**Hand-over note: customer visit, secure-link drone**

The customer supplies secure radio equipment to utilities and public agencies. Its clients fear that a drone over a substation could be taken over by radio. It wants a six-rotor drone with a one-time-pad control link, to sell under its own name; the clients add their own instruments. It expects 100 a year and would pay us about €1,600 each.

What it must do:
- Carry a 0.5 kg instrument, up to 60 mm high, slung under its middle, and clear flat ground with it.
- With that load, have at least 1.8 times the thrust that hovering takes.
- Hover for 12 minutes unloaded, with a fifth of the charge left.
- Weigh no more than 2.5 kg without the instrument.
- Stand within a 900 mm circle, blades included, and under 360 mm high, to suit the clients' van racks.
- Not resonate at hover speed, loaded or unloaded.
- Land on hard ground at up to 1 m/s, sometimes on one foot first.
- Fly in dry weather only.

Control and safety:
- Obey only commands that match the pad. The pad comes on a USB type A stick, loaded with the covers on. Pilots use 2.4 GHz radio.
- Have a stop on the craft that works even if its computer hangs, at least 50 mm below the blades.
- Steer by satellite position and compass.

Clients do their own upkeep. They must change the battery without tools or loose parts, and replace a broken arm with hand tools, without opening the electronics.

On our side: we are a small sheet-metal and light-machining shop. We have no means of working carbon laminate, and 100 a year will not pay for steel moulding tools.

# The design

**What the rotors must lift**

I budget 1.9 kg for the craft, but an aluminium frame takes my estimate to about 2.16 kg. With the instrument, hovering takes 2.66 × 9.81 = 26 N. The thrust target then asks for 47 N, or 7.8 N from each rotor.

The 900 mm circle limits the propeller. Six 12 in propellers (305 mm) need motors at least 305 mm from the centre just to avoid touching, which makes 915 mm over the blades. At the same speed, 9 in propellers give (9/10)⁴ = 0.66 of a 10 in propeller's thrust, which is too little. I take 10 x 4.5 in propellers on a 275 mm radius. Neighbouring tips pass 21 mm apart, and the span is 550 + 254 = 804 mm.

**Motor winding and battery**

A 700 rpm/V motor on four cells turns its propeller at about 8,600 rpm and gives 9.5 N. On a full pack, with no speed limit, it would reach 9,600 rpm, 0.18 N m and 13.9 A, barely inside its 14.5 A rating; the speed limit holds it to about 11.2 A. Current grows roughly with the cube of the winding's speed constant, so 850 rpm/V would draw over 20 A. The propeller sits directly on the shaft, which runs in two 4 x 9 x 4 mm ball bearings.

In unloaded hover each motor gives 0.055 N m at 5,250 rpm, or 30 W. Six take 180 W at the shafts and about 250 W from the pack after losses, which is 17 A. Four fifths of 5 Ah lasts 14 minutes. A 3 Ah pack would last about 10, even if it saved 200 g.

**Arms that do not ring in hover**

Strength hardly matters in flight. The weakest section is at the leg's notch, 175 mm out, where 15.6 mm of depth remains. The greatest lift without a speed limit, 11.8 N, acts 100 mm further out and makes about 10 MPa there, a tenth of the 97 MPa fatigue strength of 6061-T6, which leaves room for the notch's sharp corners. Stiffness decides: hovering shakes the arm at 87 Hz, or 97 Hz with the instrument.

A 12.7 mm aluminium tube with a 1.6 mm wall has a second moment of area of about 880 mm⁴. Two 1.52 mm side plates, 25 mm deep at the hub, have 3,960 mm⁴ in the same width. So each arm is a tapering box of two sides and two strips, tabbed and bonded, with the motor's leads inside. I estimate that it rings at 225 Hz upright and 160 Hz sideways.

Sheet also suits the price. One laser makes the plates, sides, strips and motor seats from 6061-T6, without tools of their own. A router breaks the edges of the hub plates, arm sides and bottom strips, and the rest are tumbled. A sawn length of 6063 channel stiffens each tip, and a milled block fills each root.

**A hub that lets go of one arm**

Arms cut in one piece with the hub would save screws, but one broken arm would then scrap the frame. Instead, two plates 25 mm apart hold each arm by tabs in slots that open outward, and by two M3 x 30 screws. These screws stand just outside the canopy's rim. With them out and the three phase plugs parted, the arm draws out sideways.

**Landing on three legs**

Three feet always stand firm, so every second arm has a leg. The nose arm has one and the tail arm none, which keeps the pack's way out open. A camera under the middle then has one leg straight ahead of it. Each is routed from 4 mm 7075 plate and forked round its arm. Its shoulders sit in notches with 9 mm² of bearing area. If one leg takes five times the loaded weight, that is 130 N and 14 MPa on the seat. The two M2 screws above keep the leg in place and, with the seat, stop a push along the arm from tilting it.

**Battery, instrument and ground**

The pack slides in from the tail to a padded stop, and two hook-and-loop straps draw it up against foam under the tray. A fixed cradle of bent 5052 strip passes beneath. The instrument hangs from a strap round the cradle's floor, which leaves a 2 mm gap under the pack. The cradle's underside is 68 mm above the ground.

**Keeping the link and the stop independent**

A cipher board sits between the receiver and the flight controller and passes on only commands that match the pad. Its USB socket opens upward, through a capped 20 mm hole in the canopy.

The stop is a latching switch under the tray. It enables a buffer in the six throttle lines, so the processor cannot override it. Its button ends 63 mm below the blades.

The compass must keep away from heavy currents. A 5 mm mast of 7075 carries it about 180 mm above the motor leads. Cross pins and an uneven screw pattern fix its heading.

**Covers without mould tools**

The canopy is vacuum-formed from 1.5 mm polycarbonate over a simple raised tool. Board cases and the lamp holder are printed in PA12. An injection mould for either would not pay at 100 a year. The deck and roof plate are routed from phenolic laminate.

**Wiring**

With no speed limit, six rotors at full throttle on a full pack would take 83 A, close to the battery plug's 90 A; with the limit they take at most about 67 A. The power board splits this into six branches, each with a 20 A fuse, so a fault in one branch costs one rotor and not all six. Speed controllers lie under the arm roots, on foam below the lower plate. Three phase leads run inside each arm, and grommets line the cable holes that leads pass in the hub plates, tray and canopy. The receiver's aerials hang below the frame, one at each side.

**Assembly and service**

1. Fit the power board and posts to the lower plate.
2. Slide in the finished arms, lay on the upper plate and put in the arm screws.
3. Add the speed controllers, then the tray and the cradle.
4. Stack the flight controller, deck and cipher unit above.
5. Fit the canopy with its mast, then the propellers and the battery.

Propellers are self-tightening. Those that turn clockwise have left-hand threads, so none fits the wrong motor.

**Check against the brief**

- Instrument, 0.5 kg and 60 mm high: met, with 68 mm under the cradle. The battery plug hangs lower than that near the tail, on the right, so a long instrument must keep clear of it.
- Thrust: 57 N at 14.8 V against 26 N, or 2.2 times, by calculation; to be tested on a pack near the end of its charge.
- Hover time: 14 minutes calculated; to be tested.
- Mass: about 2.16 kg estimated; to be weighed.
- Size: met, 804 mm across (limit 900) and 321 mm high (limit 360).
- Resonance: in hover, shaking once a turn is well below both modes by estimate. Blade passing, twice a turn, is at 175 to 194 Hz, between the two but only 9% above the sideways one, so a hover free of resonance isn't shown; to be tested. The sideways mode coincides with 9,600 rpm, which full throttle on a full pack would reach. That mode stays open, since an arm that rings in flight could break and drop the craft. The flight controller therefore caps the throttle by the pack's voltage, at 14.8/16.8 = 88% on a full pack, so that the rotors stay near 8,600 rpm, or 143 Hz, which still gives 57 N; whether that is far enough below the mode is to be tested. So are 4,800 and 6,750 rpm, where blade passing meets the sideways and the upright mode. If an arm rings in any of these tests, its width or depth must change before release, without bringing a mode into hover's 175 to 194 Hz.
- Landing at 1 m/s: not shown. Stopping 2.66 kg within 130 N takes at least 1.33 J / 130 N = 10 mm of give, and the feet have no pads. The real force and the leg's bending are to be worked out, soft feet added, and landings on one foot tested.
- Dry weather: met. Vented motors and case lids open over the plugs rule out rain.
- Pad, USB loading and 2.4 GHz radio: provided for; the link is to be tested.
- Independent stop: place met, 63 mm below the blades where 50 is asked; its action is to be tested with the processor halted.
- Satellite position and compass: fitted; to be tested near running motors.
- Battery change: met, with no tools and no loose parts. A leg at the tail would stop the pack after 98 mm and make it come down there, where an instrument that reaches more than about 20 mm behind the centre would be in its way. With the tail open, the pack slides straight back. Its underside is 72 mm above the ground, and an instrument under the cradle reaches 68 mm at most; to be tried with the clients' instruments.
- Arm change: met, with two screws and three plugs, for a spare arm that comes with its motor.
- Price: not costed. Laser-cut sheet, the formed canopy, printed cases and bought drives serve it.

Whether the craft can land under control after losing a rotor is also to be tested.

The speed limit is a setting in the flight controller. No craft flies with a client until a tethered run on a full pack has shown that the limit works.

design.py (build123d, millimetres) builds the pieces and their assembly, and ends with product, the parts list, where each made piece names the folder of its shop programs. Its other words: bodies: what moves as one, the first standing still; joins: how the copies of a body hold; joints: a tree, each at 0 in the pose drawn; cables: drawn only; order: each copy with the way it comes from, and how far; show: about six seconds of the product at work; in_place: wound, tied or threaded where it sits; yearly: how many are made in a year; spec: the ratings, loads, sizes and flows of such a product; drives: what moves each axis; tools: tool points with their payload; balances: it walks, flies, swims or balances. Part 1 of 2:

FILE: design.py
"""Six-rotor drone with a one-time-pad control link. The nose is +y, the tail faces the pilot."""
import math

from build123d import *


UP = (Align.CENTER, Align.CENTER, Align.MIN)
DOWN = (Align.CENTER, Align.CENTER, Align.MAX)

# Layout
ARMS = (30, 90, 150, 210, 270, 330)  # bearing of each arm from +x
LEG_ARMS = ARMS[1::2]  # one at the nose and none at the tail, where the battery slides out
MOTOR_R = 275
LEG_R = 175
ARM_Z = 122  # the arms' lower edge over the floor

PLATE, STRIP = 1.52, 1.21
M3, M3_CLEAR, M3_CORE = 3, 3.2, 2.5
M2, M2_CLEAR, M2_CORE = 2, 2.2, 1.6
TAB, TAB_H, TAB_PLAY = 10, 1.4, 0.2
EDGE_BREAK = 0.2  # round the outlines and windows of the centre plates, arm sides and bottom strips, on both faces

# Arm: a bonded box of two sides and two strips. It rings at 225 Hz upright and 160 Hz sideways; a rotor turns at 87 Hz in hover
ARM_IN = 9.7
ARM_W = ARM_IN + 2 * PLATE
ARM_START, TAPER_START, TAPER_END, ARM_END = 72, 108, 255.8, 290
ROOT_H, TAPER_H, TIP_H = 25, 13, 11.5
TIP_ROUND = 4
TAPER = math.degrees(math.atan2(ROOT_H - TAPER_H, TAPER_END - TAPER_START))
TOP_STRIP, TOP_TABS = (1, 146), (20, 75, 130)  # along the taper
BOTTOM_STRIP, BOTTOM_TABS = (103, 261), (120, 162, 205, 250)
LEAD_WINDOW, LEAD_WINDOW_R = (22, 6.5), 144  # the motor's leads and their bullets leave the arm here
ROOT_TAB = 7  # in slots that are open outward: with its two screws out, an arm is drawn from the hub
BLOCK_R, BLOCK_L, BLOCK_ROUND, BLOCK_EYE = 88, 28, 1.5, 10  # root block
BLOCK_BOLTS, BLOCK_CROSS = 19, 16  # spacing of its upright and of its cross screws
CLINCH_D, CLINCH_HOLE = 6.3, 4.2  # self-clinching nut M3
SEAT_D, SEAT_TAIL, SEAT_TAIL_W, SEAT_EYE = 28, 19, 19, 8
SEAT_TAB_AT, SEAT_TAB = -8.5, 7
CHANNEL, CHANNEL_WALL, CHANNEL_L, CHANNEL_EYE = 9.525, 1.587, 26, 6  # tip block: channel 3/8 x 3/8 x 1/16 in
PIN_D, TIP_PIN, TIP_PIN_DOWN = 2, 12, 3.5  # a spring pin through both sides and the tip block: its length, and how far under the seat
TIE_R, TIE_W, TIE_T, TIE_HEAD = 131, 2.5, 1, (5, 4.7, 3.6)  # cable tie 2.5 x 100

LEG_T, FOOT_W, NECK_W, FORK_W = 4, 10.5, 7, 20
NECK_Z, FORK_Z, PRONG_Z, EYE_Z = 104, 121, 138.5, 111
EYE_R = 1.6
LEG_NOTCH = 4  # depth of the leg's seat in the arm's sides: 9 mm2 take a landing, and as much a push along the arm
RELIEF = 1.7  # milled into each prong, so that the shoulder stays whole
LEG_BOLT_Z, LEG_POST_D = 135.5, 4  # a screw through each prong, into a post inside the arm
FORK_IN, FORK_EYE, SHOULDER_Z = (ARM_W + TAB_PLAY) / 2, (ARM_IN + TAB_PLAY) / 2, ARM_Z + LEG_NOTCH

# Hub
LOBE_R, LOBE_W, LOBE_ROUND, SCALLOP = TAPER_START, 30, 4, 39
WAY_R, WAY_D = 56, 14  # cable hole at each arm
WAY_GROMMET = (10, 18, 2)  # bore, flange and lip; in each of these holes that a lead passes
LOWER_EYE, UPPER_EYE, TRAY_EYE = 56, 36, (24, 44)  # windows that save weight
LOWER_Z = ARM_Z - PLATE
UPPER_Z = ARM_Z + ROOT_H
UPPER_TOP = UPPER_Z + PLATE
TRAY_POST, TRAY_POST_R = 13, 61
TRAY_D = 160
TRAY_Z = LOWER_Z - TRAY_POST - PLATE
POSTS = ((-31, -16), (-29, 18), (31, -16), (29, 18))  # the rear pair stands wider, so the canopy and its compass fit one way only
DECK_POST, ROOF_POST, POST_AF, POST_STUD = 30, 20, 5.5, 6
DECK_Z = UPPER_TOP + DECK_POST
DECK, DECK_T, DECK_WINDOW = (70, 56), 2, (30, 16)
DECK_BAY = (24, 20)  # at each side, for a finger on the latches of the rotors' plugs
ROOF_PLATE_T, ROOF_PLATE_EDGE = 3, 4.5  # carries the mast, which the canopy's wall could not

# Battery: two straps draw any pack from 130 long and up to 33 high against foam under the tray. It slides in from the tail, over the cradle
BATTERY = (48, 150, 32)
BATTERY_Z = 72
STRAP_W, STRAP_T, STRAP_Y, STRAP_SLOT = 20, 1.5, 36, (4, 22)  # hook-and-loop straps
STOP_W, STOP_H, STOP_BEND, STOP_PAD = 34, 16, 5, (28, 9, 3)  # bent down from the tray at the pack's nose, and faced with foam
STOP_Y = BATTERY[1] / 2 + STOP_PAD[2]
TRAY_NOSE = 66  # the tray's rim is cut straight here, clear of that bend
CRADLE_T, CRADLE_W, CRADLE_BEND, CRADLE_SLOPE = 1.52, 25, 3, 30
CRADLE_Z, CRADLE_FLAT, CRADLE_END = 70, 22, 96
CRADLE_STUD_X, CRADLE_HOLE = 90, 3.4  # the cradle stays on, under lock nuts
GRIP, GRIP_X = (6, 100, 3), 17  # foam strips, squeezed by a third
TAPE = (32, 18, 1)  # foam tape
PLUG, PLUG_PITCH, MAIN_LEAD = (10.3, 21), 10.9, 5.3  # XT90 and 10 AWG
PLUG_AT, PLUG_LEAN, PLUG_TURN, PLUG_LOW, PLUG_HIGH = (48, -78, 38), 14, -8, 9, 28
BALANCE, BALANCE_AT = (5.7, 14.8, 7.7), (29.5, -62, 76)  # JST XH, five ways
CLIP_D, CLIP_W, CLIP_T, CLIP_REACH = 10, 10, 1.2, 11.5  # takes a pull on the plug off the power board

# Canopy: six facets, sizes over the corners
CANOPY_Z, CANOPY_WALL = 154, 1.5
ROOF_PLATE_Z = DECK_Z + DECK_T + ROOF_POST
ROOF_Z = ROOF_PLATE_Z + ROOF_PLATE_T + CANOPY_WALL
CANOPY_ROWS = ((86.4, CANOPY_Z), (86, 159), (62, 202.5), (46, ROOF_Z))  # rim, skirt, shoulder, crown
CANOPY_HIP, CANOPY_CREASE = 6, 4
GROMMET_D, KEY_PORT_D = 6, 20
KEY_PORT_Y, MAST_LEAD_Y = 25, -29  # holes in the crown
KEY_CAP_D, KEY_BEAD, KEY_TETHER, KEY_BARB, KEY_TURN = 25, 0.4, 22, 3, -10  # the key port's cap, its bead, and its tether's barb
KEY_LAMP, PIPE_D, PIPE_L = (12, -13), 3, 12.7  # a light pipe brings the cipher board's lamp up to the crown
LAMP_LEAD_FACET = (330, 178)  # bearing and height

MAST_D, MAST_BORE, MAST_SEAT = 5, 5.1, 9
FOOT_D, FOOT_T, FOOT_BOSS, FOOT_H, FOOT_PCD, FOOT_SET = 23, 4, 11, 12, 16, 9
CAP_D, CAP_T, CAP_CONE, CAP_TIP, CAP_H = 24, 1.5, 11, 7.5, 12
GPS_Z, GPS_D, GPS_H, GPS_RIM = 307, 54, 13.5, 5
# The compass is clocked, with its lead to the tail, by two screws in the cap, a cross pin at each end of the mast and the foot's uneven screws
GPS_BOLTS, GPS_TAP, MAST_PIN, PIN_IN, FOOT_BEARINGS = 18, 4.5, 10, 3, (35, 145, 270)
CAP_Z = GPS_Z - CAP_H
MAST_Z = ROOF_Z + FOOT_H - MAST_SEAT
MAST_L = CAP_Z + MAST_SEAT - MAST_Z
MAST_TIE_Z, GPS_LEAD = 273, 3

# Motor: outrunner 2216 with the usual 16 x 19 M3 pattern
MOTOR_Z = ARM_Z + TIP_H + PLATE
MOTOR_HOLES = ((8, 0), (-8, 0), (0, 9.5), (0, -9.5))
BELL_D, BELL_BORE, BELL_Z, BELL_TOP, BELL_ROUND, PROP_SEAT = 28, 26.2, 4.5, 25.5, 3, 26.5
BELL_SEAM, SEAM = 20.5, 0.3  # between the bell's cap and its steel ring
BASE_D, BASE_H, TUBE_D, TUBE_H = 27.5, 4, 10.6, 22
STATOR_D, STACK, STACK_Z, SLOTS, POLES = 22, 16, 5.8, 12, 14
BEARING = (4, 9, 4)  # 684
PILOT_D, PILOT_H, STUD_D, STUD_END = 8, 2.2, 6, 38.5  # round pilot for the propeller and M6 stud

# Propeller 10 x 4.5 in, self-tightening: its nut is moulded in and nothing keys it to the shaft, so its drag winds it on
HUB_D, HUB_H, HUB_PLAY, HUB_DRAFT, TRAILING_EDGE = 14.5, 6, 0.1, 0.06, 0.25
BLADE = (  # radius, chord, thickness, camber, angle, height of mid-chord
    (4, 9, 3.4, 0, 0, 3), (8, 10, 3.3, 0, 3, 3), (12, 11.8, 3.2, 0.2, 11, 3.1), (19, 15.5, 3, 0.6, 24, 4.1), (27, 20.5, 2.8, 0.9, 29, 5.6),
    (36, 25, 2.6, 1.1, 26.5, 6.2), (46, 27, 2.4, 1.2, 21.5, 6.2), (58, 26.8, 2.2, 1.2, 17.4, 6.2), (72, 25, 2, 1.1, 14.2, 6.2),
    (86, 22, 1.8, 1, 12, 6.2), (100, 18.4, 1.5, 0.8, 10.3, 6.2), (112, 14.4, 1.2, 0.65, 9.2, 6.2), (120, 10.8, 1, 0.5, 8.6, 6.2),
    (124.5, 7.6, 0.8, 0.35, 8.3, 6.2), (127, 4, 0.6, 0.2, 8.1, 6.2))
AEROFOIL = ((0.03, 0.52), (0.12, 0.84), (0.3, 1), (0.55, 0.82), (0.8, 0.42), (1, 0))  # place from the nose, share of the thickness
PROP_TURN = (0, 90, 0, 0, 0, 0)  # where each blade points
NUT_D, NUT_H = 14, 12
NUT_AF, NUT_SHANK, NUT_TAP, NUT_DRILL, M6_CORE = 9, 3.5, 7.5, 9, 5  # the nut's hexagon in the hub, and its thread

# Electronics
PCB = 1.6
ESC, ESC_R, ESC_PAD, ESC_PITCH = (42, 25, 8), 84, (31, 19, 3), 5.5
ESC_Z = LOWER_Z - ESC_PAD[2] - ESC[2] / 2
PHASE_PLUG_D, PHASE_PLUG_L, PHASE_PITCH, PHASE_RISE = 4.6, 20, 6, 12  # 3.5 mm bullets, in the open under the arm's root
PHASE_PLUG_R, MOTOR_LEAD_Z = 108.5, 127
POWER_FLAT, POWER_ROUND, POWER_SPACER = 39, 5, 3  # a hexagon, with a flat toward each arm
POWER_HOLE_R, POWER_BEARINGS = 38, (60, 120, 240, 300)
POWER_Z = LOWER_Z - POWER_SPACER  # its back; the parts hang down
POWER_WAY_X = -48  # cable hole for its lead to the flight board
INLETS, INLET_HOLE = (30.5, 40), 3.8  # plus and minus, plated for 10 AWG
INLET_WAY, INLET_WAY_D, INLET_GROMMET = (37, -3), 25, (19, 31, 2)  # the grommet's bore, flange and lip
OUTLET_R, OUTLET_PITCH, OUTLET_HOLE = 31, 5, 1.9  # pins of an XT30PW socket
OUTLET_LUGS, OUTLET_LUG_HOLE = (5, 11), 1  # its two lugs: ahead of the pins, and apart
XT30, XT30_NOSE, XT30_BACK, XT30_FRONT, XT30_PLUG = (10.2, 5.2), (6, 8.8, 4), 4, 8.05, 14
SWITCH_D, SWITCH_R, SWITCH_BEARING = 7, 73, 240  # under the tray's rim, 65 below the blades
BOARD, BOARD_HOLES, BOARD_ROUND, BOARD_HOLE = (42, 58), (35, 51), 2, 2.4
CASE_PLAY, CASE_WALL, CASE_FLOOR, CASE_BOSS, CASE_PILOT, BASE_SEAT, LID_H = 0.4, 1.6, 1.2, 5, 1.7, 6, 7
LID_SKIRT = PCB / 2 - 0.3  # stops short of the base, so that the screws clamp the board
CASE = tuple(side + 2 * (CASE_PLAY + CASE_WALL) for side in BOARD)
DAMPER, DAMPERS = (10, 10, 8), (30, 44)
FLIGHT_Z = UPPER_TOP + DAMPER[2]
CIPHER_Z = DECK_Z + DECK_T + TAPE[2]
GH_PITCH, GH_BODY, GH_H, GH_BACK, GH_FRONT, GH_PLUG, GH_INSET = 1.25, 4.5, 4.25, 1.6, 2.45, 3.1, 3.3  # JST GH, side entry
LID_BAY = 28  # open to the top, so that a finger reaches each latch with the lid on
SIDE_X, END_Y = BOARD[0] / 2 - GH_INSET, BOARD[1] / 2 - GH_INSET
FLIGHT_PORTS = {  # ways, x, y, bearing of the mouth
    "rotor 1": (2, SIDE_X, 0, 0), "rotor 2": (2, SIDE_X, 8, 0), "rotor 3": (2, -SIDE_X, 8, 180),
    "rotor 4": (2, -SIDE_X, 0, 180), "rotor 5": (2, -SIDE_X, -8, 180), "rotor 6": (2, SIDE_X, -8, 0),
    "switch": (2, -8.5, END_Y, 90), "lamp": (2, 8.5, END_Y, 90), "link": (4, 0, END_Y, 90),
    "gps": (7, 6.8, -END_Y, 270), "power": (6, -6.2, -END_Y, 270)}  # unlike counts, so that neither lead fits its neighbour's socket
CIPHER_PORTS = {"receiver": (4, -SIDE_X, 0, 180), "link": (4, SIDE_X, 0, 0)}
POWER_PORTS = {"power": (6, -37, 0, 180)}
GH_WAYS = (2, 4, 6, 7)
USB, USB_MOUTH = (13.1, 5.7, 13.7), (12.5, 5.1)  # USB type A, upright
USB_LUG, USB_LUGS = (2.3, 1.3), ((-6.55, 1.3, 90), (6.55, 1.3, 90), (0, -2.9, 0))  # plated slots for its shell: x, y, turn
RECEIVER, RECEIVER_X = (20, 36, 9), -58
LAMP_BOARD, LAMP_HOLES, LAMP_D, LAMP_H = (12, 23), 17, 8, 11
LAMP_WIRE = (3.8, -4.2)  # where the lead is soldered, on either side
LAMP_CORE, LAMP_BUNDLE = 0.9, 2.6  # two cores of 28 AWG, as GH contacts take; outside the canopy they run in a red sleeve
LAMP_PLUG = (11, 5.2, 3.2)  # each half of a JST RCY pair, which parts the lead outside the canopy
LAMP_R, LAMP_T = 100, 14.5  # back of the lamp board: along the tail arm and beside it
LAMP_BOLTS, LAMP_BOLT_T = (78, 84), 11.5
LAMP_LEAD_R, LAMP_LEAD_T, LAMP_LEAD_WAY = 90.5, 18.5, 5  # the lead rises beside the upper plate
HOLDER_WALL, HOLDER_TOP, HOLDER_L = 6, 5.5, 25


def cos(degrees):
    return math.cos(math.radians(degrees))


def sin(degrees):
    return math.sin(math.radians(degrees))


def grid(dx, dy):
    return [(x * dx / 2, y * dy / 2) for x in (-1, 1) for y in (-1, 1)]


def polar(radius, bearings):
    return [(radius * cos(a), radius * sin(a)) for a in bearings]


def jog(at, length, y, depth):
    """Four corners of a tab or notch in an edge that runs along x at y; a negative length runs backward."""
    return [(at - length / 2, y), (at - length / 2, y + depth), (at + length / 2, y + depth), (at + length / 2, y)]


def on_taper(along, up):
    return TAPER_START + along * cos(TAPER) + up * sin(TAPER), ROOT_H - along * sin(TAPER) + up * cos(TAPER)


def facet(bearing, z):
    """A place on one of the canopy's sloping faces, with its z pointing out."""
    (r0, z0), (r1, z1) = CANOPY_ROWS[1:3]
    lean = math.degrees(math.atan2((r0 - r1) * cos(30), z1 - z0))
    return Rot(0, 0, bearing) * Pos((r0 + (r1 - r0) * (z - z0) / (z1 - z0)) * cos(30), 0, z) * Rot(0, 90 - lean, 0)


def port_width(ways):
    return GH_BODY + (ways - 1) * GH_PITCH


TRAY_POSTS = polar(TRAY_POST_R, [a - ARMS[0] for a in ARMS])
POWER_HOLES = polar(POWER_HOLE_R, POWER_BEARINGS)
FOOT_HOLES = polar(FOOT_PCD / 2, FOOT_BEARINGS)


# ---------------------------------------------------------------- arms and legs

def make_arm_side():
    notch, root_tab = TAB + 2 * TAB_PLAY, LOBE_R - ROOT_TAB / 2
    notches = sorted([(r, notch, STRIP) for r in BOTTOM_TABS] + [(LEG_R, LEG_T + TAB_PLAY, LEG_NOTCH)])
    outline = [(ARM_START, 0), *jog(root_tab, ROOT_TAB, 0, -TAB_H), *[p for r, w, depth in notches for p in jog(r, w, 0, depth)],
               (ARM_END, 0), (ARM_END, TIP_H), *jog(MOTOR_R + SEAT_TAB_AT, -SEAT_TAB, TIP_H, TAB_H), (TAPER_END, TIP_H), (TAPER_END, TAPER_H),
               *[on_taper(*p) for s in TOP_TABS[::-1] for p in jog(s, -notch, 0, -STRIP)],
               *jog(root_tab, -ROOT_TAB, ROOT_H, TAB_H), (ARM_START, ROOT_H)]
    with BuildPart() as side:
        with BuildSketch() as plan:
            Polygon(*outline, align=None)
            fillet(plan.vertices().group_by(Axis.X)[-1], TIP_ROUND)
            chamfer(plan.vertices().group_by(Axis.X)[0], 1)  # lead-in between the plates
            with Locations((LEG_R, LEG_BOLT_Z - ARM_Z)):
                Circle(M2_CLEAR / 2, mode=Mode.SUBTRACT)
            with Locations((MOTOR_R, TIP_H - TIP_PIN_DOWN)):
                Circle(PIN_D / 2, mode=Mode.SUBTRACT)
            with Locations((BLOCK_R, ROOT_H / 2)), GridLocations(0, BLOCK_CROSS, 1, 2):
                Circle(M3_CLEAR / 2, mode=Mode.SUBTRACT)
        extrude(amount=PLATE)
    return side.part


def strip(ends, tabs):
    edge = [(ends[0], -ARM_IN / 2), *[p for at in tabs for p in jog(at, TAB, -ARM_IN / 2, -PLATE)], (ends[1], -ARM_IN / 2)]
    with BuildPart() as piece:
        with BuildSketch():
            Polygon(*edge, *[(x, -y) for x, y in edge[::-1]], align=None)
        extrude(amount=STRIP)
    return piece.part


def make_top_strip():
    return strip(TOP_STRIP, TOP_TABS)


def make_bottom_strip():
    plain = strip(BOTTOM_STRIP, BOTTOM_TABS)
    with BuildPart() as piece:
        add(plain)
        with BuildSketch(), Locations((LEAD_WINDOW_R, 0)):
            SlotOverall(*LEAD_WINDOW)
        extrude(amount=STRIP, mode=Mode.SUBTRACT)
    return piece.part


def make_motor_seat():
    with BuildPart() as seat:
        with BuildSketch() as plan:
            Circle(SEAT_D / 2)
            Rectangle(SEAT_TAIL, SEAT_TAIL_W, align=(Align.MAX, Align.CENTER))
            fillet(plan.vertices().filter_by(lambda v: v.X < 0), 3)
            Circle(SEAT_EYE / 2, mode=Mode.SUBTRACT)  # room for the shaft's circlip
            with Locations(*MOTOR_HOLES):
                Circle(M3_CLEAR / 2, mode=Mode.SUBTRACT)
            with Locations((SEAT_TAB_AT, 0)), GridLocations(0, ARM_W - PLATE, 1, 2):
                SlotCenterToCenter(SEAT_TAB, PLATE + TAB_PLAY, mode=Mode.SUBTRACT)
        extrude(amount=PLATE)
    return seat.part


def make_tip_block():
    """Its back lies on z = 0, under the motor's seat. It is open below, for two of the motor's screws, and from end to end, for the leads and their bullets."""
    with BuildPart() as block:
        with BuildSketch(Plane.YZ):
            Rectangle(CHANNEL, CHANNEL, align=(Align.CENTER, Align.MAX))
            with Locations((0, -CHANNEL_WALL)):
                Rectangle(CHANNEL - 2 * CHANNEL_WALL, CHANNEL, align=(Align.CENTER, Align.MAX), mode=Mode.SUBTRACT)
        extrude(amount=CHANNEL_L / 2, both=True)
        Hole(CHANNEL_EYE / 2)  # for the end of the shaft
        with Locations(*MOTOR_HOLES[:2]):
            Hole(M3_CLEAR / 2)
        with Locations(Plane.XZ), Locations((0, -TIP_PIN_DOWN)):
            Hole(PIN_D / 2)
    return block.part


def make_root_block():
    with BuildPart() as block:
        with BuildSketch():
            RectangleRounded(BLOCK_L, ROOT_H, BLOCK_ROUND)
            Circle(BLOCK_EYE / 2, mode=Mode.SUBTRACT)
            with GridLocations(0, BLOCK_CROSS, 1, 2):
                Circle(M3 / 2, mode=Mode.SUBTRACT)
        extrude(amount=ARM_IN)
        with Locations(Plane.XZ), Locations((0, ARM_IN / 2)), GridLocations(BLOCK_BOLTS, 0, 2, 1):
            Hole(M3_CLEAR / 2)
    return block.part


def make_leg_post():
    with BuildPart() as post:
        Cylinder(LEG_POST_D / 2, ARM_IN, align=UP)
        chamfer(post.edges().sort_by(Axis.Z)[-1], 0.3)
        Hole(M2 / 2)
    return post.part


def make_leg():
    """The fork's shoulders sit in notches of the arm's sides and take the landing; its prongs are screwed to the arm above them."""
    prong = [(FORK_W / 2, PRONG_Z - 0.8), (FORK_W / 2 - 0.8, PRONG_Z), (FORK_IN + 0.6, PRONG_Z), (FORK_IN, PRONG_Z - 0.6),
             (FORK_IN, SHOULDER_Z), (FORK_EYE, SHOULDER_Z), (FORK_EYE, FORK_Z)]
    with BuildPart() as leg:
        with BuildSketch():
            with BuildLine():
                RadiusArc((0, 0), (FOOT_W / 2, FOOT_W / 2), -FOOT_W / 2)
                stem = Line((FOOT_W / 2, FOOT_W / 2), (NECK_W / 2, NECK_Z))
                flare = TangentArc(stem @ 1, (NECK_W / 2 + 2.5, EYE_Z), tangent=stem % 1)
                cheek = TangentArc(flare @ 1, (FORK_W / 2, ARM_Z + LEG_NOTCH / 2), tangent=flare % 1)
                Polyline(cheek @ 1, *prong)
                hollow = TangentArc(prong[-1], (EYE_R, EYE_Z), tangent=(0, -1))
                ThreePointArc(hollow @ 1, (0, EYE_Z - 1), (-EYE_R, EYE_Z))
                half = [e for e in edges() if e.center().X > 0.1]
                mirror(half, Plane.YZ)
            make_face()
            with Locations((0, SHOULDER_Z + RELIEF / 2)), GridLocations(2 * FORK_IN, 0, 2, 1):
                Circle(RELIEF / 2, mode=Mode.SUBTRACT)
        extrude(amount=LEG_T)
        with Locations(Plane.YZ), Locations((LEG_BOLT_Z, LEG_T / 2)):
            Cylinder(M2_CLEAR / 2, FORK_W + 2, mode=Mode.SUBTRACT)
    return leg.part


# ---------------------------------------------------------------- hub

def centre_plate(eye, bolt_hole):
    """What the upper and the lower plate share: six lobes, each with an arm's slots, screws and cable hole."""
    with BuildSketch() as plan:
        with PolarLocations(LOBE_R / 2, len(ARMS), ARMS[0]):
            Rectangle(LOBE_R, LOBE_W)
        fillet(plan.vertices().filter_by(lambda v: math.hypot(v.X, v.Y) < LOBE_R / 2), SCALLOP)
        fillet(plan.vertices().filter_by(lambda v: math.hypot(v.X, v.Y) > LOBE_R), LOBE_ROUND)
        with PolarLocations(LOBE_R, len(ARMS), ARMS[0]), GridLocations(0, ARM_W - PLATE, 1, 2):
            SlotCenterToCenter(2 * ROOT_TAB, PLATE + TAB_PLAY, mode=Mode.SUBTRACT)
        chamfer(plan.vertices().filter_by(lambda v: LOBE_R < math.hypot(v.X, v.Y) < math.hypot(LOBE_R, ARM_W / 2 + 1)), 0.5)  # lead-in for the tabs
        with PolarLocations(BLOCK_R, len(ARMS), ARMS[0]), GridLocations(BLOCK_BOLTS, 0, 2, 1):
            Circle(bolt_hole / 2, mode=Mode.SUBTRACT)
        with PolarLocations(WAY_R, len(ARMS), ARMS[0]):
            Circle(WAY_D / 2, mode=Mode.SUBTRACT)
        Circle(eye / 2, mode=Mode.SUBTRACT)
    return plan.sketch


def make_upper_plate():
    plan = centre_plate(UPPER_EYE, M3_CLEAR)
    with BuildPart() as plate:
        extrude(plan, amount=PLATE)
        with Locations(*POSTS):
            Hole(M3_CLEAR / 2)
        with Locations(*[(LAMP_BOLT_T, -r) for r in LAMP_BOLTS]):
            Hole(BOARD_HOLE / 2)
    return plate.part


def make_lower_plate():
    plan = centre_plate(LOWER_EYE, CLINCH_HOLE)
    with BuildPart() as plate:
        extrude(plan, amount=PLATE)
        with Locations(*POWER_HOLES, *TRAY_POSTS):
            Hole(M3_CLEAR / 2)
        with Locations((POWER_WAY_X, 0)):
            Hole(WAY_D / 2)
    return plate.part


def tray_blank(tongue):
    """The tray in the flat, with the tongue for the battery's stop carried out to this y."""
    with BuildSketch() as plan:
        Circle(TRAY_D / 2)
        with Locations((0, TRAY_NOSE)):
            Rectangle(TRAY_D, TRAY_D, align=(Align.CENTER, Align.MIN), mode=Mode.SUBTRACT)
        Rectangle(2 * CRADLE_END, CRADLE_W)  # ears for the cradle
        Rectangle(STOP_W, tongue, align=(Align.CENTER, Align.MIN))
        fillet(plan.vertices().filter_by(lambda v: abs(v.Y - STOP_Y + STOP_BEND) > 0.1), LOBE_ROUND)
        RectangleRounded(*TRAY_EYE, LOBE_ROUND, mode=Mode.SUBTRACT)
        with PolarLocations(WAY_R, len(ARMS), ARMS[0]):
            Circle(WAY_D / 2, mode=Mode.SUBTRACT)
        with Locations(*TRAY_POSTS):
            Circle(M3_CLEAR / 2, mode=Mode.SUBTRACT)
        with GridLocations(2 * CRADLE_STUD_X, 0, 2, 1):
            Circle(CRADLE_HOLE / 2, mode=Mode.SUBTRACT)
        with GridLocations(BATTERY[0] + 1, 2 * STRAP_Y, 2, 2):
            RectangleRounded(*STRAP_SLOT, 1, mode=Mode.SUBTRACT)
        with Locations(INLET_WAY):
            Circle(INLET_WAY_D / 2, mode=Mode.SUBTRACT)  # for the supply leads; their plug passes too
        with Locations(*polar(SWITCH_R, [SWITCH_BEARING])):
            Circle(SWITCH_D / 2 + 0.1, mode=Mode.SUBTRACT)
    return plan.sketch


def make_tray():
    plan = tray_blank(STOP_Y - STOP_BEND)
    with BuildPart() as tray:
        extrude(plan, amount=PLATE)
        with BuildSketch(Plane.YZ), Locations((STOP_Y - STOP_BEND, -STOP_BEND)):
            Circle(STOP_BEND + PLATE)
            Circle(STOP_BEND, mode=Mode.SUBTRACT)
            Rectangle(STOP_H, STOP_H, align=Align.MIN, mode=Mode.INTERSECT)
            with Locations((STOP_BEND, 0)):
                Rectangle(PLATE, STOP_H - STOP_BEND, align=(Align.MIN, Align.MAX))
        extrude(amount=STOP_W / 2, both=True)
        fillet(tray.edges().filter_by(Axis.Y).group_by(Axis.Z)[0], LOBE_ROUND)
    return tray.part


def make_deck():
    with BuildPart() as deck:
        with BuildSketch() as plan:
            RectangleRounded(*DECK, 6)
            with GridLocations(DECK[0], 0, 2, 1):
                RectangleRounded(*DECK_BAY, 6, mode=Mode.SUBTRACT)
            fillet(plan.vertices().filter_by(lambda v: abs(v.X) > DECK[0] / 2 - 1 and abs(v.Y) < DECK_BAY[1] / 2 + 1), 2)
            RectangleRounded(*DECK_WINDOW, 4, mode=Mode.SUBTRACT)
            with Locations(*POSTS):
                Circle(M3_CLEAR / 2, mode=Mode.SUBTRACT)
        extrude(amount=DECK_T)
    return deck.part


def make_roof_plate():
    with BuildPart() as plate:
        with BuildSketch() as plan:
            Polygon(*[POSTS[k] for k in (0, 2, 3, 1)], align=None)
            offset(amount=ROOF_PLATE_EDGE)
            with Locations((0, KEY_PORT_Y)):
                Circle(KEY_CAP_D / 2, mode=Mode.SUBTRACT)
            fillet(plan.vertices().filter_by(lambda v: abs(v.X) < KEY_PORT_D), 2)
            with Locations(*POSTS, *FOOT_HOLES):
                Circle(M3_CLEAR / 2, mode=Mode.SUBTRACT)
            with Locations(KEY_LAMP):
                Circle(PIPE_D / 2 + 0.5, mode=Mode.SUBTRACT)
        extrude(amount=ROOF_PLATE_T)
    return plate.part


def make_cradle():
    """Its floor lies on z = 0."""
    rise, shift = TRAY_Z - CRADLE_Z, CRADLE_T * math.tan(math.radians(CRADLE_SLOPE / 2))
    knee = CRADLE_FLAT + rise / math.tan(math.radians(CRADLE_SLOPE))
    top = [(CRADLE_FLAT, 0), (knee, rise), (CRADLE_END, rise)]
    under = [(CRADLE_FLAT + shift, -CRADLE_T), (knee + shift, rise - CRADLE_T), (CRADLE_END, rise - CRADLE_T)]
    half = under + top[::-1]
    with BuildPart() as cradle:
        with BuildSketch(Plane.XZ) as section:
            Polygon(*half, *[(-x, z) for x, z in half[::-1]], align=None)
            for corners, radius in (((top[0], under[1]), CRADLE_BEND), ((top[1], under[0]), CRADLE_BEND + CRADLE_T)):
                fillet(section.vertices().filter_by(lambda v: any(math.dist((abs(v.X), v.Y), c) < 0.01 for c in corners)), radius)
        extrude(amount=CRADLE_W / 2, both=True)
        ends = cradle.edges().filter_by(Axis.Z).group_by(Axis.X)
        fillet(ends[0] + ends[-1], LOBE_ROUND)
        with Locations((0, 0, rise)), GridLocations(2 * CRADLE_STUD_X, 0, 2, 1):
            Hole(M3 / 2, 2 * CRADLE_T)  # for M3 clinch studs
    return cradle.part


def pad(length, width, thickness):
    with BuildPart() as piece:
        with BuildSketch():
            RectangleRounded(length, width, 1.5)
        extrude(amount=thickness)
    return piece.part


def make_grip_strip():
    return pad(*GRIP)


def make_stop_pad():
    return pad(*STOP_PAD)


def make_tape_pad():
    return pad(*TAPE)


def make_damper():
    return pad(*DAMPER)


def make_controller_pad():
    with BuildPart() as piece:
        with BuildSketch():
            RectangleRounded(*ESC_PAD[:2], 1.5)
            with GridLocations(BLOCK_BOLTS, 0, 2, 1):
                Circle(CLINCH_D / 2 + 0.5, mode=Mode.SUBTRACT)  # clears the arm's clinch nuts
        extrude(amount=ESC_PAD[2])
    return piece.part


# ---------------------------------------------------------------- canopy and mast

def canopy_body(inset=0.0, skirt=0.0):
    """The canopy's solid form, shrunk by inset all round, with the skirt carried on below the rim."""
    rows = [Vector(r * cos(30), z) for r, z in CANOPY_ROWS]
    rows[0] += (rows[0] - rows[1]).normalized() * skirt
    ways = [(b - a).normalized() for a, b in zip(rows, rows[1:])]
    inward = [Vector(-1, 0), *[Vector(-w.Y, w.X) for w in ways], Vector(0, -1)]
    rows = [p + (m + n) * (inset / (1 + m.dot(n))) for p, m, n in zip(rows, [inward[1], *inward[1:]], inward[1:])]
    with BuildPart() as body:
        for row in rows:
            with BuildSketch(Plane.XY.offset(row.Y)) as section:
                RegularPolygon(row.X, 6, major_radius=False)
                fillet(section.vertices(), CANOPY_HIP - inset)
        loft(ruled=True)
        fillet(body.edges().filter_by(lambda e: abs((e @ 0).Z - (e @ 1).Z) < 0.01 and (e @ 0).Z > rows[0].Y + 0.1), CANOPY_CREASE - inset)
    return body.part


CROWN_HOLES = [*[(p, M3_CLEAR + 0.2) for p in (*POSTS, *FOOT_HOLES)], ((0, KEY_PORT_Y), KEY_PORT_D), ((0, MAST_LEAD_Y), GROMMET_D), (KEY_LAMP, PIPE_D),
               ((-KEY_TETHER * cos(KEY_TURN), KEY_PORT_Y - KEY_TETHER * sin(KEY_TURN)), KEY_BARB)]
CANOPY_HOLES = [*[(Pos(x, y, ROOF_Z), d) for (x, y), d in CROWN_HOLES], (facet(*LAMP_LEAD_FACET), GROMMET_D)]


def make_canopy():
    outside, inside = canopy_body(), canopy_body(CANOPY_WALL, 2)
    with BuildPart() as canopy:
        add(outside)
        add(inside, mode=Mode.SUBTRACT)
        for place, d in CANOPY_HOLES:
            with Locations(place):
                Cylinder(d / 2, 4 * CANOPY_WALL, mode=Mode.SUBTRACT)
    return canopy.part


def make_mast_foot():
    with BuildPart() as foot:
        with BuildSketch(Plane.XZ) as section:
            Polygon((0, 0), (FOOT_D / 2, 0), (FOOT_D / 2, FOOT_T), (FOOT_BOSS / 2, FOOT_T), (FOOT_BOSS / 2, FOOT_H),
                    (MAST_BORE / 2, FOOT_H), (MAST_BORE / 2, FOOT_H - MAST_SEAT), (0, FOOT_H - MAST_SEAT), align=None)
            chamfer(section.vertices().group_by(Axis.Y)[-1], 0.4)
        revolve(axis=Axis.Z)
        with Locations(*FOOT_HOLES):
            Hole(M3 / 2)
        with Locations(Plane.YZ), Locations((0, FOOT_H - MAST_SEAT + PIN_IN)):
            Hole(PIN_D / 2)
        with Locations(Plane.XZ.offset(-FOOT_BOSS / 2)), Locations((0, FOOT_SET)):
            Cylinder(M3 / 2, FOOT_BOSS / 2, align=UP, mode=Mode.SUBTRACT)  # set screw
    return foot.part


def make_mast():
    with BuildPart() as mast:
        Cylinder(MAST_D / 2, MAST_L, align=UP)
        with Locations(Plane.YZ), Locations((0, PIN_IN), (0, MAST_L - PIN_IN)):
            Hole(PIN_D / 2)
    return mast.part


def make_mast_cap():
    with BuildPart() as cap:
        with BuildSketch(Plane.XZ):
            Polygon((0, MAST_SEAT), (MAST_BORE / 2, MAST_SEAT), (MAST_BORE / 2, 0.3), (MAST_BORE / 2 + 0.3, 0), (CAP_TIP / 2, 0), (CAP_CONE / 2, CAP_H - CAP_T),
                    (CAP_D / 2, CAP_H - CAP_T), (CAP_D / 2, CAP_H), (0, CAP_H), align=None)
        revolve(axis=Axis.Z)
        with GridLocations(0, GPS_BOLTS, 1, 2):
            Hole(M2_CLEAR / 2)
        with Locations(Plane.YZ), Locations((0, MAST_SEAT - PIN_IN)):
            Hole(PIN_D / 2)
    return cap.part


# ---------------------------------------------------------------- rotor

def make_propeller_ccw():
    with BuildPart() as blade:
        for radius, chord, thickness, camber, angle, height in BLADE:
            def point(u, half):
                ahead, lift = (0.5 - u) * chord, 4 * camber * u * (1 - u) + half
                return ahead * cos(angle) - lift * sin(angle), height + ahead * sin(angle) + lift * cos(angle)

            back, face = ([point(u, way * (share * thickness + (1 - share) * u * TRAILING_EDGE) / 2) for u, share in AEROFOIL] for way in (1, -1))
            with BuildSketch(Plane.YZ.offset(radius)):
                with BuildLine():
                    Spline(*back[::-1], point(0, 0), *face)
                    Line(face[-1], back[-1])
                make_face()
        loft()
    with BuildPart() as propeller:
        with BuildSketch(Plane.XZ):
            Polygon((0, 0), (HUB_D / 2 - HUB_DRAFT, 0), (HUB_D / 2, 1.5), (HUB_D / 2, HUB_H - 1.5), (HUB_D / 2 - HUB_DRAFT, HUB_H), (0, HUB_H), align=None)
        revolve(axis=Axis.Z)
        with PolarLocations(0, 2):
            add(blade.part)
        Hole((PILOT_D + HUB_PLAY) / 2)
        with BuildSketch(Plane.XY.offset(HUB_H)):
            RegularPolygon(NUT_AF / 2, 6, major_radius=False)
        extrude(amount=-NUT_SHANK, mode=Mode.SUBTRACT)
    return propeller.part


def make_propeller_cw():
    return mirror(make_propeller_ccw(), Plane.XZ)


def make_dome_nut():
    with BuildPart() as nut:
        with BuildSketch(Plane.XZ):
            with BuildLine():
                Polyline((0, NUT_H), (0, NUT_DRILL + 0.3 * M6_CORE), (M6_CORE / 2, NUT_DRILL), (M6_CORE / 2, NUT_TAP), (STUD_D / 2, NUT_TAP), (STUD_D / 2, 0), (NUT_D / 2, 0), (NUT_D / 2, NUT_H - NUT_D / 2))
                CenterArc((0, NUT_H - NUT_D / 2), NUT_D / 2, 0, 90)
            make_face()
        revolve(axis=Axis.Z)
        with BuildSketch():
            RegularPolygon(NUT_AF / 2, 6, major_radius=False)
            Circle(STUD_D / 2, mode=Mode.SUBTRACT)
        extrude(amount=-NUT_SHANK)
    return nut.part


def make_motor_base():
    with BuildPart() as base:
        Cylinder(BASE_D / 2, BASE_H, align=UP)
        chamfer(base.edges().sort_by(Axis.Z)[0], 0.8)
        Cylinder(TUBE_D / 2, TUBE_H, align=UP)
        with Locations(*MOTOR_HOLES):
            Hole(M3 / 2)
        with PolarLocations(9.5, 4, 45):
            Hole(2.2)  # cooling air
        Hole(BEARING[1] / 2 - 0.7)
        with Locations((0, 0, 0), (0, 0, TUBE_H - BEARING[2])):
            Cylinder(BEARING[1] / 2, BEARING[2], align=UP, mode=Mode.SUBTRACT)
    return base.part


def make_motor_stator():
    with BuildPart() as stator:
        with BuildSketch(Plane.XY.offset(STACK_Z)):
            Circle(STATOR_D / 2)
            Circle(STATOR_D / 2 - 0.8, mode=Mode.SUBTRACT)
            with PolarLocations(STATOR_D / 2, SLOTS, 180 / SLOTS):
                Rectangle(3, 1.4, mode=Mode.SUBTRACT)
            with PolarLocations(8.3, SLOTS):
                Rectangle(4.4, 1.6)
            Circle(TUBE_D / 2 + 1.2)
            Circle(TUBE_D / 2, mode=Mode.SUBTRACT)
        extrude(amount=STACK)
    return stator.part


def make_motor_winding():
    with BuildPart() as winding:
        with BuildSketch(Plane.YZ.offset(6.7), mode=Mode.PRIVATE) as turn:
            with Locations((0, STACK_Z + STACK / 2)):
                RectangleRounded(3.4, STACK + 2.4, 1.2)
                Rectangle(1.6, STACK, mode=Mode.SUBTRACT)
        coil = extrude(turn.sketch, amount=3.2, mode=Mode.PRIVATE)
        with Locations((0, 0, BASE_H + 0.3)):
            Cylinder(9, 0.8, align=UP)  # the wires from coil to coil
            Cylinder(7.5, 0.8, align=UP, mode=Mode.SUBTRACT)
        with PolarLocations(0, SLOTS):
            add(coil)
    return winding.part


def make_motor_bearing():
    with BuildPart() as bearing:
        Cylinder(BEARING[1] / 2, BEARING[2], align=UP)
        Hole(BEARING[0] / 2)
        with BuildSketch(Plane.XY, Plane.XY.offset(BEARING[2])):
            Circle(BEARING[1] / 2 - 0.6)
            Circle(BEARING[0] / 2 + 0.6, mode=Mode.SUBTRACT)  # shields
        extrude(amount=0.3, both=True, mode=Mode.SUBTRACT)
    return bearing.part


def make_motor_bell():
    with BuildPart() as bell:
        with BuildSketch(Plane.XZ) as section:
            Polygon((BELL_BORE / 2, BELL_Z), (BELL_D / 2, BELL_Z), (BELL_D / 2, BELL_TOP), (BEARING[0] / 2, BELL_TOP),
                    (BEARING[0] / 2, TUBE_H + 0.1), (2.6, TUBE_H + 0.1), (4, BELL_TOP - 2), (BELL_BORE / 2 - 1.2, BELL_TOP - 2), (BELL_BORE / 2, BELL_TOP - 3.2), align=None)
            fillet(section.vertices().group_by(Axis.X)[-1].sort_by(Axis.Y)[-1], BELL_ROUND)
            with Locations((BELL_D / 2, BELL_SEAM)):
                Rectangle(SEAM, SEAM, mode=Mode.SUBTRACT)
        revolve(axis=Axis.Z)
        with Locations((0, 0, BELL_TOP)), PolarLocations(8.6, 6):
            Hole(2.1, 3)  # cooling air
        with Locations((0, 0, STACK_Z)), PolarLocations(STATOR_D / 2 + 1.3, POLES):
            Box(2, 4.2, STACK, align=UP)  # magnets
    return bell.part


def make_motor_shaft():
    with BuildPart() as shaft:
        with Locations((0, 0, PROP_SEAT)):
            Cylinder(PILOT_D / 2, PILOT_H, align=UP)
            chamfer(shaft.edges().sort_by(Axis.Z)[-1], 0.3)
            Cylinder(STUD_D / 2, STUD_END - PROP_SEAT, align=UP)
            Cylinder(6, PROP_SEAT - BELL_TOP, align=DOWN)  # the propeller's seat
            Cylinder(BEARING[0] / 2 - 0.02, PROP_SEAT + 1.6, align=DOWN)
        chamfer(shaft.edges().group_by(Axis.Z)[-1], 0.6)
        with Locations((0, 0, -0.1)):
            Cylinder(3.2, 0.6, align=DOWN)  # circlip
    return shaft.part


# ---------------------------------------------------------------- boards and cases

def make_power_board():
    with BuildPart() as board:
        with BuildSketch() as plan:
            RegularPolygon(POWER_FLAT, len(ARMS), major_radius=False)
            fillet(plan.vertices(), POWER_ROUND)
        extrude(amount=PCB)
        with Locations(*POWER_HOLES):
            Hole(M3_CLEAR / 2)
        with Locations(*[(x, 0) for x in INLETS]):
            Hole(INLET_HOLE / 2)
        with PolarLocations(OUTLET_R, len(ARMS), ARMS[0]), GridLocations(0, OUTLET_PITCH, 1, 2):
            Hole(OUTLET_HOLE / 2)
        with PolarLocations(OUTLET_R + OUTLET_LUGS[0], len(ARMS), ARMS[0]), GridLocations(0, OUTLET_LUGS[1], 1, 2):
            Hole(OUTLET_LUG_HOLE / 2)
    return board.part


def make_flight_board():
    with BuildPart() as board:
        with BuildSketch():
            RectangleRounded(*BOARD, BOARD_ROUND)
            with Locations(*grid(*BOARD_HOLES)):
                Circle(BOARD_HOLE / 2, mode=Mode.SUBTRACT)
        extrude(amount=PCB)
    return board.part


def make_cipher_board():
    blank = make_flight_board()
    with BuildPart() as board:
        add(blank)
        with BuildSketch():
            with Locations(*[Pos(x, KEY_PORT_Y + y) * Rot(0, 0, turn) for x, y, turn in USB_LUGS]):
                SlotOverall(*USB_LUG)
        extrude(amount=PCB, mode=Mode.SUBTRACT)
    return board.part


def make_lamp_board():
    with BuildPart() as board:
        with BuildSketch():
            RectangleRounded(*LAMP_BOARD, BOARD_ROUND)
            with GridLocations(0, LAMP_HOLES, 1, 2):
                Circle(BOARD_HOLE / 2, mode=Mode.SUBTRACT)
        extrude(amount=PCB)
    return board.part


def make_case_base():
    """Base and lid each reach over part of the board's edge, so the board locates both."""
    with BuildPart() as base:
        with BuildSketch():
            RectangleRounded(*CASE, BOARD_ROUND + CASE_PLAY + CASE_WALL)
        extrude(amount=BASE_SEAT + PCB / 2)
        with BuildSketch(Plane.XY.offset(CASE_FLOOR)):
            RectangleRounded(CASE[0] - 2 * CASE_WALL, CASE[1] - 2 * CASE_WALL, BOARD_ROUND + CASE_PLAY)
        extrude(amount=BASE_SEAT, mode=Mode.SUBTRACT)
        with Locations(*[(x, y, CASE_FLOOR) for x, y in grid(*BOARD_HOLES)]):
            Cylinder(CASE_BOSS / 2, BASE_SEAT - CASE_FLOOR, align=UP)
        with Locations(*grid(*BOARD_HOLES)):
            Hole(CASE_PILOT / 2)
    return base.part


def lid(ports):
    """z = 0 is the board's upper face."""
    with BuildPart() as cover:
        with BuildSketch(Plane.XY.offset(-LID_SKIRT)):
            RectangleRounded(*CASE, BOARD_ROUND + CASE_PLAY + CASE_WALL)
        extrude(amount=LID_H + LID_SKIRT)
        chamfer(cover.edges().group_by(Axis.Z)[-1], 0.6)
        with BuildSketch(Plane.XY.offset(LID_H - CASE_FLOOR)):
            RectangleRounded(CASE[0] - 2 * CASE_WALL, CASE[1] - 2 * CASE_WALL, BOARD_ROUND + CASE_PLAY)
        extrude(amount=-LID_H, mode=Mode.SUBTRACT)
        for bearing in sorted({port[3] for port in ports.values()}):
            with Locations(Rot(0, 0, bearing) * Pos(END_Y if bearing % 180 else SIDE_X, 0)):
                Box(2 * GH_INSET, LID_BAY, 3 * LID_H, align=(Align.MIN, Align.CENTER, Align.CENTER), mode=Mode.SUBTRACT)
        with Locations(*grid(*BOARD_HOLES)):
            Cylinder(CASE_BOSS / 2, LID_H - CASE_FLOOR, align=UP)
            Hole(BOARD_HOLE / 2)
    return cover.part


def make_flight_lid():
    plain = lid(FLIGHT_PORTS)
    with BuildPart() as cover:
        add(plain)
        with BuildSketch(Plane.XY.offset(LID_H)):
            with GridLocations(0, 4, 1, 9):
                SlotOverall(20, 1.6)  # for the sounder and the barometer
        extrude(amount=-CASE_FLOOR, mode=Mode.SUBTRACT)
    return cover.part


def make_cipher_lid():
    plain = lid(CIPHER_PORTS)
    with BuildPart() as cover:
        add(plain)
        with Locations((0, KEY_PORT_Y, LID_H)):
            Box(USB[0] + 1, USB[1] + 1, 4, mode=Mode.SUBTRACT)
        with Locations(KEY_LAMP):
            Hole(PIPE_D)  # for the light pipe, which comes down with the canopy
    return cover.part


def make_lamp_holder():
    """The board lies on y = 0 and faces -y; z = 0 is the top, under the upper plate."""
    middle, corner = -LAMP_BOARD[1] / 2, (Align.CENTER, Align.MIN, Align.MAX)
    with BuildPart() as holder:
        Box(LAMP_BOARD[0], HOLDER_WALL, LAMP_BOARD[1], align=corner)
        Box(LAMP_BOARD[0], HOLDER_L, HOLDER_TOP, align=corner)
        fillet(holder.edges().filter_by(Axis.X).filter_by(lambda e: math.dist((e.center().Y, e.center().Z), (HOLDER_WALL, -HOLDER_TOP)) < 0.1), 2)
        with Locations((0, 0, middle)):
            Box(LAMP_BOARD[0] - 2.4, 2 * HOLDER_L, 11, mode=Mode.SUBTRACT)  # for the lamp's legs and the lead
        with Locations(Plane.XZ), Locations((0, middle)), GridLocations(0, LAMP_HOLES, 1, 2):
            Hole(CASE_PILOT / 2, HOLDER_WALL)
        with Locations(*[(LAMP_BOLT_T - LAMP_T, LAMP_R - r) for r in LAMP_BOLTS]):
            Hole(CASE_PILOT / 2)
        with Locations((LAMP_LEAD_T - LAMP_T, LAMP_R - LAMP_LEAD_R)):
            Box(LAMP_LEAD_WAY, LAMP_LEAD_WAY, LAMP_BOARD[1], mode=Mode.SUBTRACT)  # the lead's way up
    return holder.part


# ---------------------------------------------------------------- bought units

def make_speed_controller():
    with BuildPart() as unit:
        Box(*ESC)
        fillet(unit.edges().filter_by(Axis.X), 3)
        ends = unit.faces().sort_by(Axis.X)
        chamfer(ends[0].edges() + ends[-1].edges(), 1)
    return unit.part


def make_battery():
    with BuildPart() as pack:
        Box(*BATTERY, align=UP)
        fillet(pack.edges(), 2.5)
    return pack.part


def make_pack_strap():
    """Drawn tight round pack and tray, with its tail turned back through the buckle; z = 0 is the pack's underside."""
    high = TRAY_Z + PLATE - BATTERY_Z
    with BuildPart() as strap:
        with BuildSketch(Plane.XZ):
            with Locations((0, high / 2)):
                RectangleRounded(BATTERY[0] + 2 * STRAP_T, high + 2 * STRAP_T, 2 * STRAP_T)
                RectangleRounded(BATTERY[0], high, STRAP_T, mode=Mode.SUBTRACT)
            with Locations((BATTERY[0] / 2 + STRAP_T, 3)):
                Rectangle(STRAP_T, high / 2, align=Align.MIN)  # the tail
        extrude(amount=STRAP_W / 2, both=True)
        with BuildSketch(Plane.YZ.offset(BATTERY[0] / 2 + STRAP_T)), Locations((0, high / 2 + 4)):
            RectangleRounded(STRAP_W + 5, 8, 2)  # the buckle
            Rectangle(STRAP_W, 3, mode=Mode.SUBTRACT)
        extrude(amount=STRAP_T)
    return strap.part


def make_battery_plug():
    with BuildPart() as plug:
        Box(*PLUG, PLUG_LOW, align=DOWN)
        chamfer(plug.edges().filter_by(Axis.Z).group_by(Axis.Y)[-1], 2.4)  # XT90: minus at the chamfered end, plus at the square one
        Box(PLUG[0] - 2, PLUG[1] - 4, 10, align=UP)
    return plug.part


def make_supply_plug():
    with BuildPart() as plug:
        Box(*PLUG, PLUG_HIGH, align=UP)
        chamfer(plug.edges().filter_by(Axis.Z).group_by(Axis.Y)[-1], 2.4)  # minus, as on the pack's plug
        Box(PLUG[0] - 2, PLUG[1] - 4, 10, align=UP, mode=Mode.SUBTRACT)
    return plug.part


def make_balance_plug():
    with BuildPart() as plug:
        Box(*BALANCE, align=UP)
        with Locations((BALANCE[0] / 2, 0)):
            Box(2, BALANCE[1] - 4, BALANCE[2] - 1.5, align=UP, mode=Mode.SUBTRACT)  # between its two guide ribs
    return plug.part


def make_lead_clip():
    """A P-clip, screwed shut. Its screw is at the origin, its legs lie on z = 0 and the leads run along y."""
    r = CLIP_D / 2
    with BuildPart() as clip:
        with BuildSketch(Plane.XZ):
            with Locations((-4, 0)):
                Rectangle(CLIP_REACH + 4, 2 * CLIP_T, align=Align.MIN)
            with Locations((CLIP_REACH, r + CLIP_T)):
                Circle(r + CLIP_T)
                Circle(r, mode=Mode.SUBTRACT)
        extrude(amount=CLIP_W / 2, both=True)
        fillet(clip.edges().filter_by(Axis.Z).group_by(Axis.X)[0], 3)
        Hole(CRADLE_HOLE / 2)
    return clip.part


def make_outlet_socket():
    """XT30PW, female. Its pins go into the board at the origin, and its nose points along +x."""
    middle = XT30[1] / 2
    with BuildPart() as socket:
        with Locations((XT30_BACK, 0)):
            Box(XT30_FRONT - XT30_BACK, *XT30, align=(Align.MIN, Align.CENTER, Align.MIN))
            Box(2, OUTLET_LUGS[1] + 2, middle, align=(Align.MIN, Align.CENTER, Align.MIN))
        with Locations((XT30_FRONT, 0, middle)):
            Box(*XT30_NOSE, align=(Align.MIN, Align.CENTER, Align.CENTER))
        chamfer(socket.faces().sort_by(Axis.X)[-1].edges(), 0.4)
        with Locations((0, 0, middle)), GridLocations(0, OUTLET_PITCH, 1, 2):
            Cylinder(OUTLET_HOLE / 2 - 0.15, middle + PCB + 0.8, align=DOWN)
            with Locations((-1, 0)):
                Box(XT30_BACK + 1, 2, 2, align=(Align.MIN, Align.CENTER, Align.CENTER))
        with Locations((OUTLET_LUGS[0], 0)), GridLocations(0, OUTLET_LUGS[1], 1, 2):
            Cylinder(OUTLET_LUG_HOLE / 2 - 0.1, PCB + 0.8, align=DOWN)
    return socket.part

def make_controller_plug():
    """XT30, male. Its mouth is at the origin and faces -x."""
    along = (Align.MIN, Align.CENTER, Align.CENTER)
    with BuildPart() as plug:
        Box(XT30_PLUG - 3.5, *XT30, align=along)
        Box(*[side + 0.1 for side in XT30_NOSE], align=along, mode=Mode.SUBTRACT)
        with BuildSketch(Plane.YZ.offset(XT30_PLUG)), GridLocations(OUTLET_PITCH, 0, 2, 1):
            Circle(1.8)  # sleeves over the solder cups
        extrude(amount=-3.5)
    return plug.part


def make_phase_plug():
    with BuildPart() as plug:
        Cylinder(PHASE_PLUG_D / 2, PHASE_PLUG_L, rotation=(0, 90, 0), align=UP)
        chamfer(plug.edges().filter_by(GeomType.CIRCLE), 0.8)
    return plug.part


def make_lamp_plug():
    """The two halves of a JST RCY pair, mated, along x."""
    with BuildPart() as pair:
        Box(*LAMP_PLUG, align=(Align.MIN, Align.CENTER, Align.CENTER))
        Box(LAMP_PLUG[0], LAMP_PLUG[1] - 1, LAMP_PLUG[2] - 0.8, align=(Align.MAX, Align.CENTER, Align.CENTER))
        chamfer(pair.edges().filter_by(Axis.X), 0.4)
    return pair.part


def make_connector(ways):
    """JST GH socket with its latched plug; the mouth faces +x."""
    with BuildPart() as pair:
        with Locations((-GH_BACK, 0)):
            Box(GH_BACK + GH_FRONT, port_width(ways), GH_H, align=(Align.MIN, Align.CENTER, Align.MIN))
        with Locations((GH_FRONT, 0, 0.6)):
            Box(GH_PLUG, port_width(ways) - 1.5, 2.8, align=(Align.MIN, Align.CENTER, Align.MIN))
            Box(GH_PLUG - 1, 2, GH_H - 0.6, align=(Align.MIN, Align.CENTER, Align.MIN))
    return pair.part


def make_key_socket():
    with BuildPart() as socket:
        Box(*USB, align=UP)
        with Locations((0, 0, USB[2])):
            Box(*USB_MOUTH, 9, align=DOWN, mode=Mode.SUBTRACT)
            with Locations((0, 1, -0.5)):
                Box(11.1, 1.8, 8.5, align=DOWN)
    return socket.part


def make_lamp():
    with BuildPart() as led:
        Cylinder(LAMP_D / 2, LAMP_H, align=UP)
        fillet(led.edges().sort_by(Axis.Z)[-1], LAMP_D / 2 - 0.1)
        Cylinder(LAMP_D / 2 + 0.5, 1.5, align=UP)
    return led.part


def make_receiver():
    with BuildPart() as case:
        Box(*RECEIVER, align=UP)
        fillet(case.edges().filter_by(Axis.Z), 2)
        chamfer(case.edges().group_by(Axis.Z)[-1], 0.8)
    return case.part


def make_gps():
    with BuildPart() as puck:
        with BuildSketch(Plane.XZ):
            with BuildLine():
                Polyline((0, GPS_H), (0, 0), (GPS_D / 2 - 9, 0))
                EllipticalCenterArc((GPS_D / 2 - 9, GPS_RIM), 9, GPS_RIM, start_angle=270, arc_size=90)
                EllipticalCenterArc((0, GPS_RIM), GPS_D / 2, GPS_H - GPS_RIM, start_angle=0, arc_size=90)
            make_face()
            with Locations((GPS_D / 2, GPS_RIM)):
                Rectangle(2 * SEAM, SEAM, mode=Mode.SUBTRACT)  # between its two shells
        revolve(axis=Axis.Z)
        with Locations(Plane.XZ.offset(GPS_D / 2 - 1)), Locations((0, GPS_RIM + 0.5)):
            Cylinder(2.3, 6)  # cable boot
        with GridLocations(0, GPS_BOLTS, 1, 2):
            Cylinder(M2 / 2, GPS_TAP, align=UP, mode=Mode.SUBTRACT)
    return puck.part


def make_switch():
    with BuildPart() as switch:
        with Locations((0, 0, -PLATE)):
            Cylinder(4.75, 10, align=DOWN)
            Cylinder(SWITCH_D / 2, 5, align=UP)
            Cylinder(2, 9, align=UP)
            Box(0.6, 5, 13, align=DOWN)  # tags
    return switch.part


def make_grommet(hole, bore, flange, lip, panel=CANOPY_WALL):
    with BuildPart() as grommet:
        with Locations((0, 0, lip / 2), (0, 0, -panel - lip / 2)):
            Cylinder(flange / 2, lip)
        fillet(grommet.edges(), 0.4 * lip)
        Cylinder(hole / 2, panel, align=DOWN)
        Hole(bore / 2)
    return grommet.part


def make_key_port_plug():
    """A dust cap with a small bead, a tab to pull it by, and a tether whose barb stays in the canopy."""
    r, under = KEY_PORT_D / 2, -CANOPY_WALL
    with BuildPart() as cap:
        with BuildSketch(Plane.XZ) as section:
            Polygon((0, 1.5), (0, 0), (r - 1.5, 0), (r - 1.5, under - 1.5), (r - 0.5, under - 1.5), (r + KEY_BEAD, under - KEY_BEAD), (r, under), (r, 0),
                    (KEY_CAP_D / 2, 0), (KEY_CAP_D / 2, 1.5), align=None)
            fillet(section.vertices().group_by(Axis.X)[-1].sort_by(Axis.Y)[-1], 0.8)
        revolve(axis=Axis.Z)
        with BuildSketch(Plane((r, 0, 0.1), (cos(20), 0, sin(20)), (-sin(20), 0, cos(20)))), Locations((5, 0)):
            RectangleRounded(10, 9, 3)  # the tab, turned up
        extrude(amount=1.2)
        with BuildSketch():
            with Locations((-r, 0)):
                Rectangle(KEY_TETHER - r, KEY_BARB, align=(Align.MAX, Align.CENTER))
            with Locations((-KEY_TETHER, 0)):
                Circle(KEY_BARB)
        extrude(amount=1)
        with Locations((-KEY_TETHER, 0)):
            Cylinder(KEY_BARB / 2, CANOPY_WALL, align=DOWN)
            with Locations((0, 0, under)):
                Cone(KEY_BARB / 2 - 0.5, KEY_BARB / 2 + 0.7, 2.5, align=DOWN)
    return cap.part


def make_light_pipe():
    with BuildPart() as pipe:
        Cylinder(PIPE_D / 2 + 0.5, 1, align=UP)
        fillet(pipe.edges().sort_by(Axis.Z)[-1], 0.8)
        Cylinder(PIPE_D / 2 - 0.05, PIPE_L, align=DOWN)
        chamfer(pipe.edges().sort_by(Axis.Z)[0], 0.3)
    return pipe.part


def make_tie(across, high, corner):
    """A cable tie drawn round a section in the xy plane, with its head at +y."""
    with BuildPart() as tie:
        with BuildSketch():
            RectangleRounded(across + 2 * TIE_T, high + 2 * TIE_T, corner + TIE_T)
            RectangleRounded(across, high, corner, mode=Mode.SUBTRACT)
        extrude(amount=TIE_W / 2, both=True)
        with Locations(Pos(0, (high + TIE_HEAD[2]) / 2) * ON_EDGE):
            Box(*TIE_HEAD)
            Box(2 * TIE_T, TIE_W + 0.6, TIE_HEAD[2], mode=Mode.SUBTRACT)  # the slot for the tail
            Box(TIE_T, TIE_W, TIE_HEAD[2])  # the tail, cut flush
            Box(2 * TIE_T, TIE_W / 2, TIE_T / 2)  # the pawl
    return tie.part


def make_lead_tie():
    """Drawn round the lamp's lead, which runs along y."""
    r = LAMP_BUNDLE / 2
    with BuildPart() as tie:
        with Locations((-r - TIE_T / 2, 0, -r - TIE_HEAD[2] / 2)):
            Box(*TIE_HEAD)
            fillet(tie.edges().filter_by(Axis.Z), 1)
            fillet(tie.faces().sort_by(Axis.Z)[0].edges(), TIE_T / 3)
            Box(2 * TIE_T, TIE_W + 0.6, TIE_HEAD[2], mode=Mode.SUBTRACT)  # the slot for the tail
            Box(TIE_T, TIE_W, TIE_HEAD[2])  # the tail, cut flush
        with BuildSketch(Plane.XZ):
            for radius, mode in ((r + TIE_T, Mode.ADD), (r, Mode.SUBTRACT)):
                Circle(radius, mode=mode)
                Rectangle(radius, radius, align=Align.MAX, mode=mode)
        extrude(amount=TIE_W / 2, both=True)
    return tie.part


# ---------------------------------------------------------------- standard parts

def make_button_screw(length):
    with BuildPart() as screw:
        with BuildSketch(Plane.XZ):
            with BuildLine():
                Polyline((1.2, 1.65), (0, 1.65), (0, -length), (M3 / 2 - 0.35, -length), (M3 / 2, 0.35 - length), (M3 / 2, 0), (2.85, 0), (2.85, 0.25))
                RadiusArc((2.85, 0.25), (1.2, 1.65), -3.2)
            make_face()
        revolve(axis=Axis.Z)
        with BuildSketch(Plane.XY.offset(1.65)):
            RegularPolygon(1, 6, major_radius=False)
        extrude(amount=-1.1, mode=Mode.SUBTRACT)
    return screw.part


def make_cap_screw(length):
    with BuildPart() as screw:
        Cylinder(M2 / 2, length, align=DOWN)
        Cylinder(1.9, 2, align=UP)
        ends = screw.edges().group_by(Axis.Z)
        chamfer(ends[0] + ends[-1], 0.2)
        with BuildSketch(Plane.XY.offset(2)):
            RegularPolygon(0.75, 6, major_radius=False)
        extrude(amount=-1.1, mode=Mode.SUBTRACT)
    return screw.part


def make_tapping_screw(length):
    with BuildPart() as screw:
        with BuildSketch(Plane.XZ):
            Polygon((0, -length), (0.2, -length), (1.1, 1.75 - length), (1.1, 0), (2.1, 0), (2.1, 1.05), (1.4, 1.8), (0, 1.8), align=None)
        revolve(axis=Axis.Z)
        with Locations((0, 0, 1.8)), PolarLocations(0, 2, 0, 180):
            Box(2.2, 0.5, 1, align=DOWN, mode=Mode.SUBTRACT)
    return screw.part
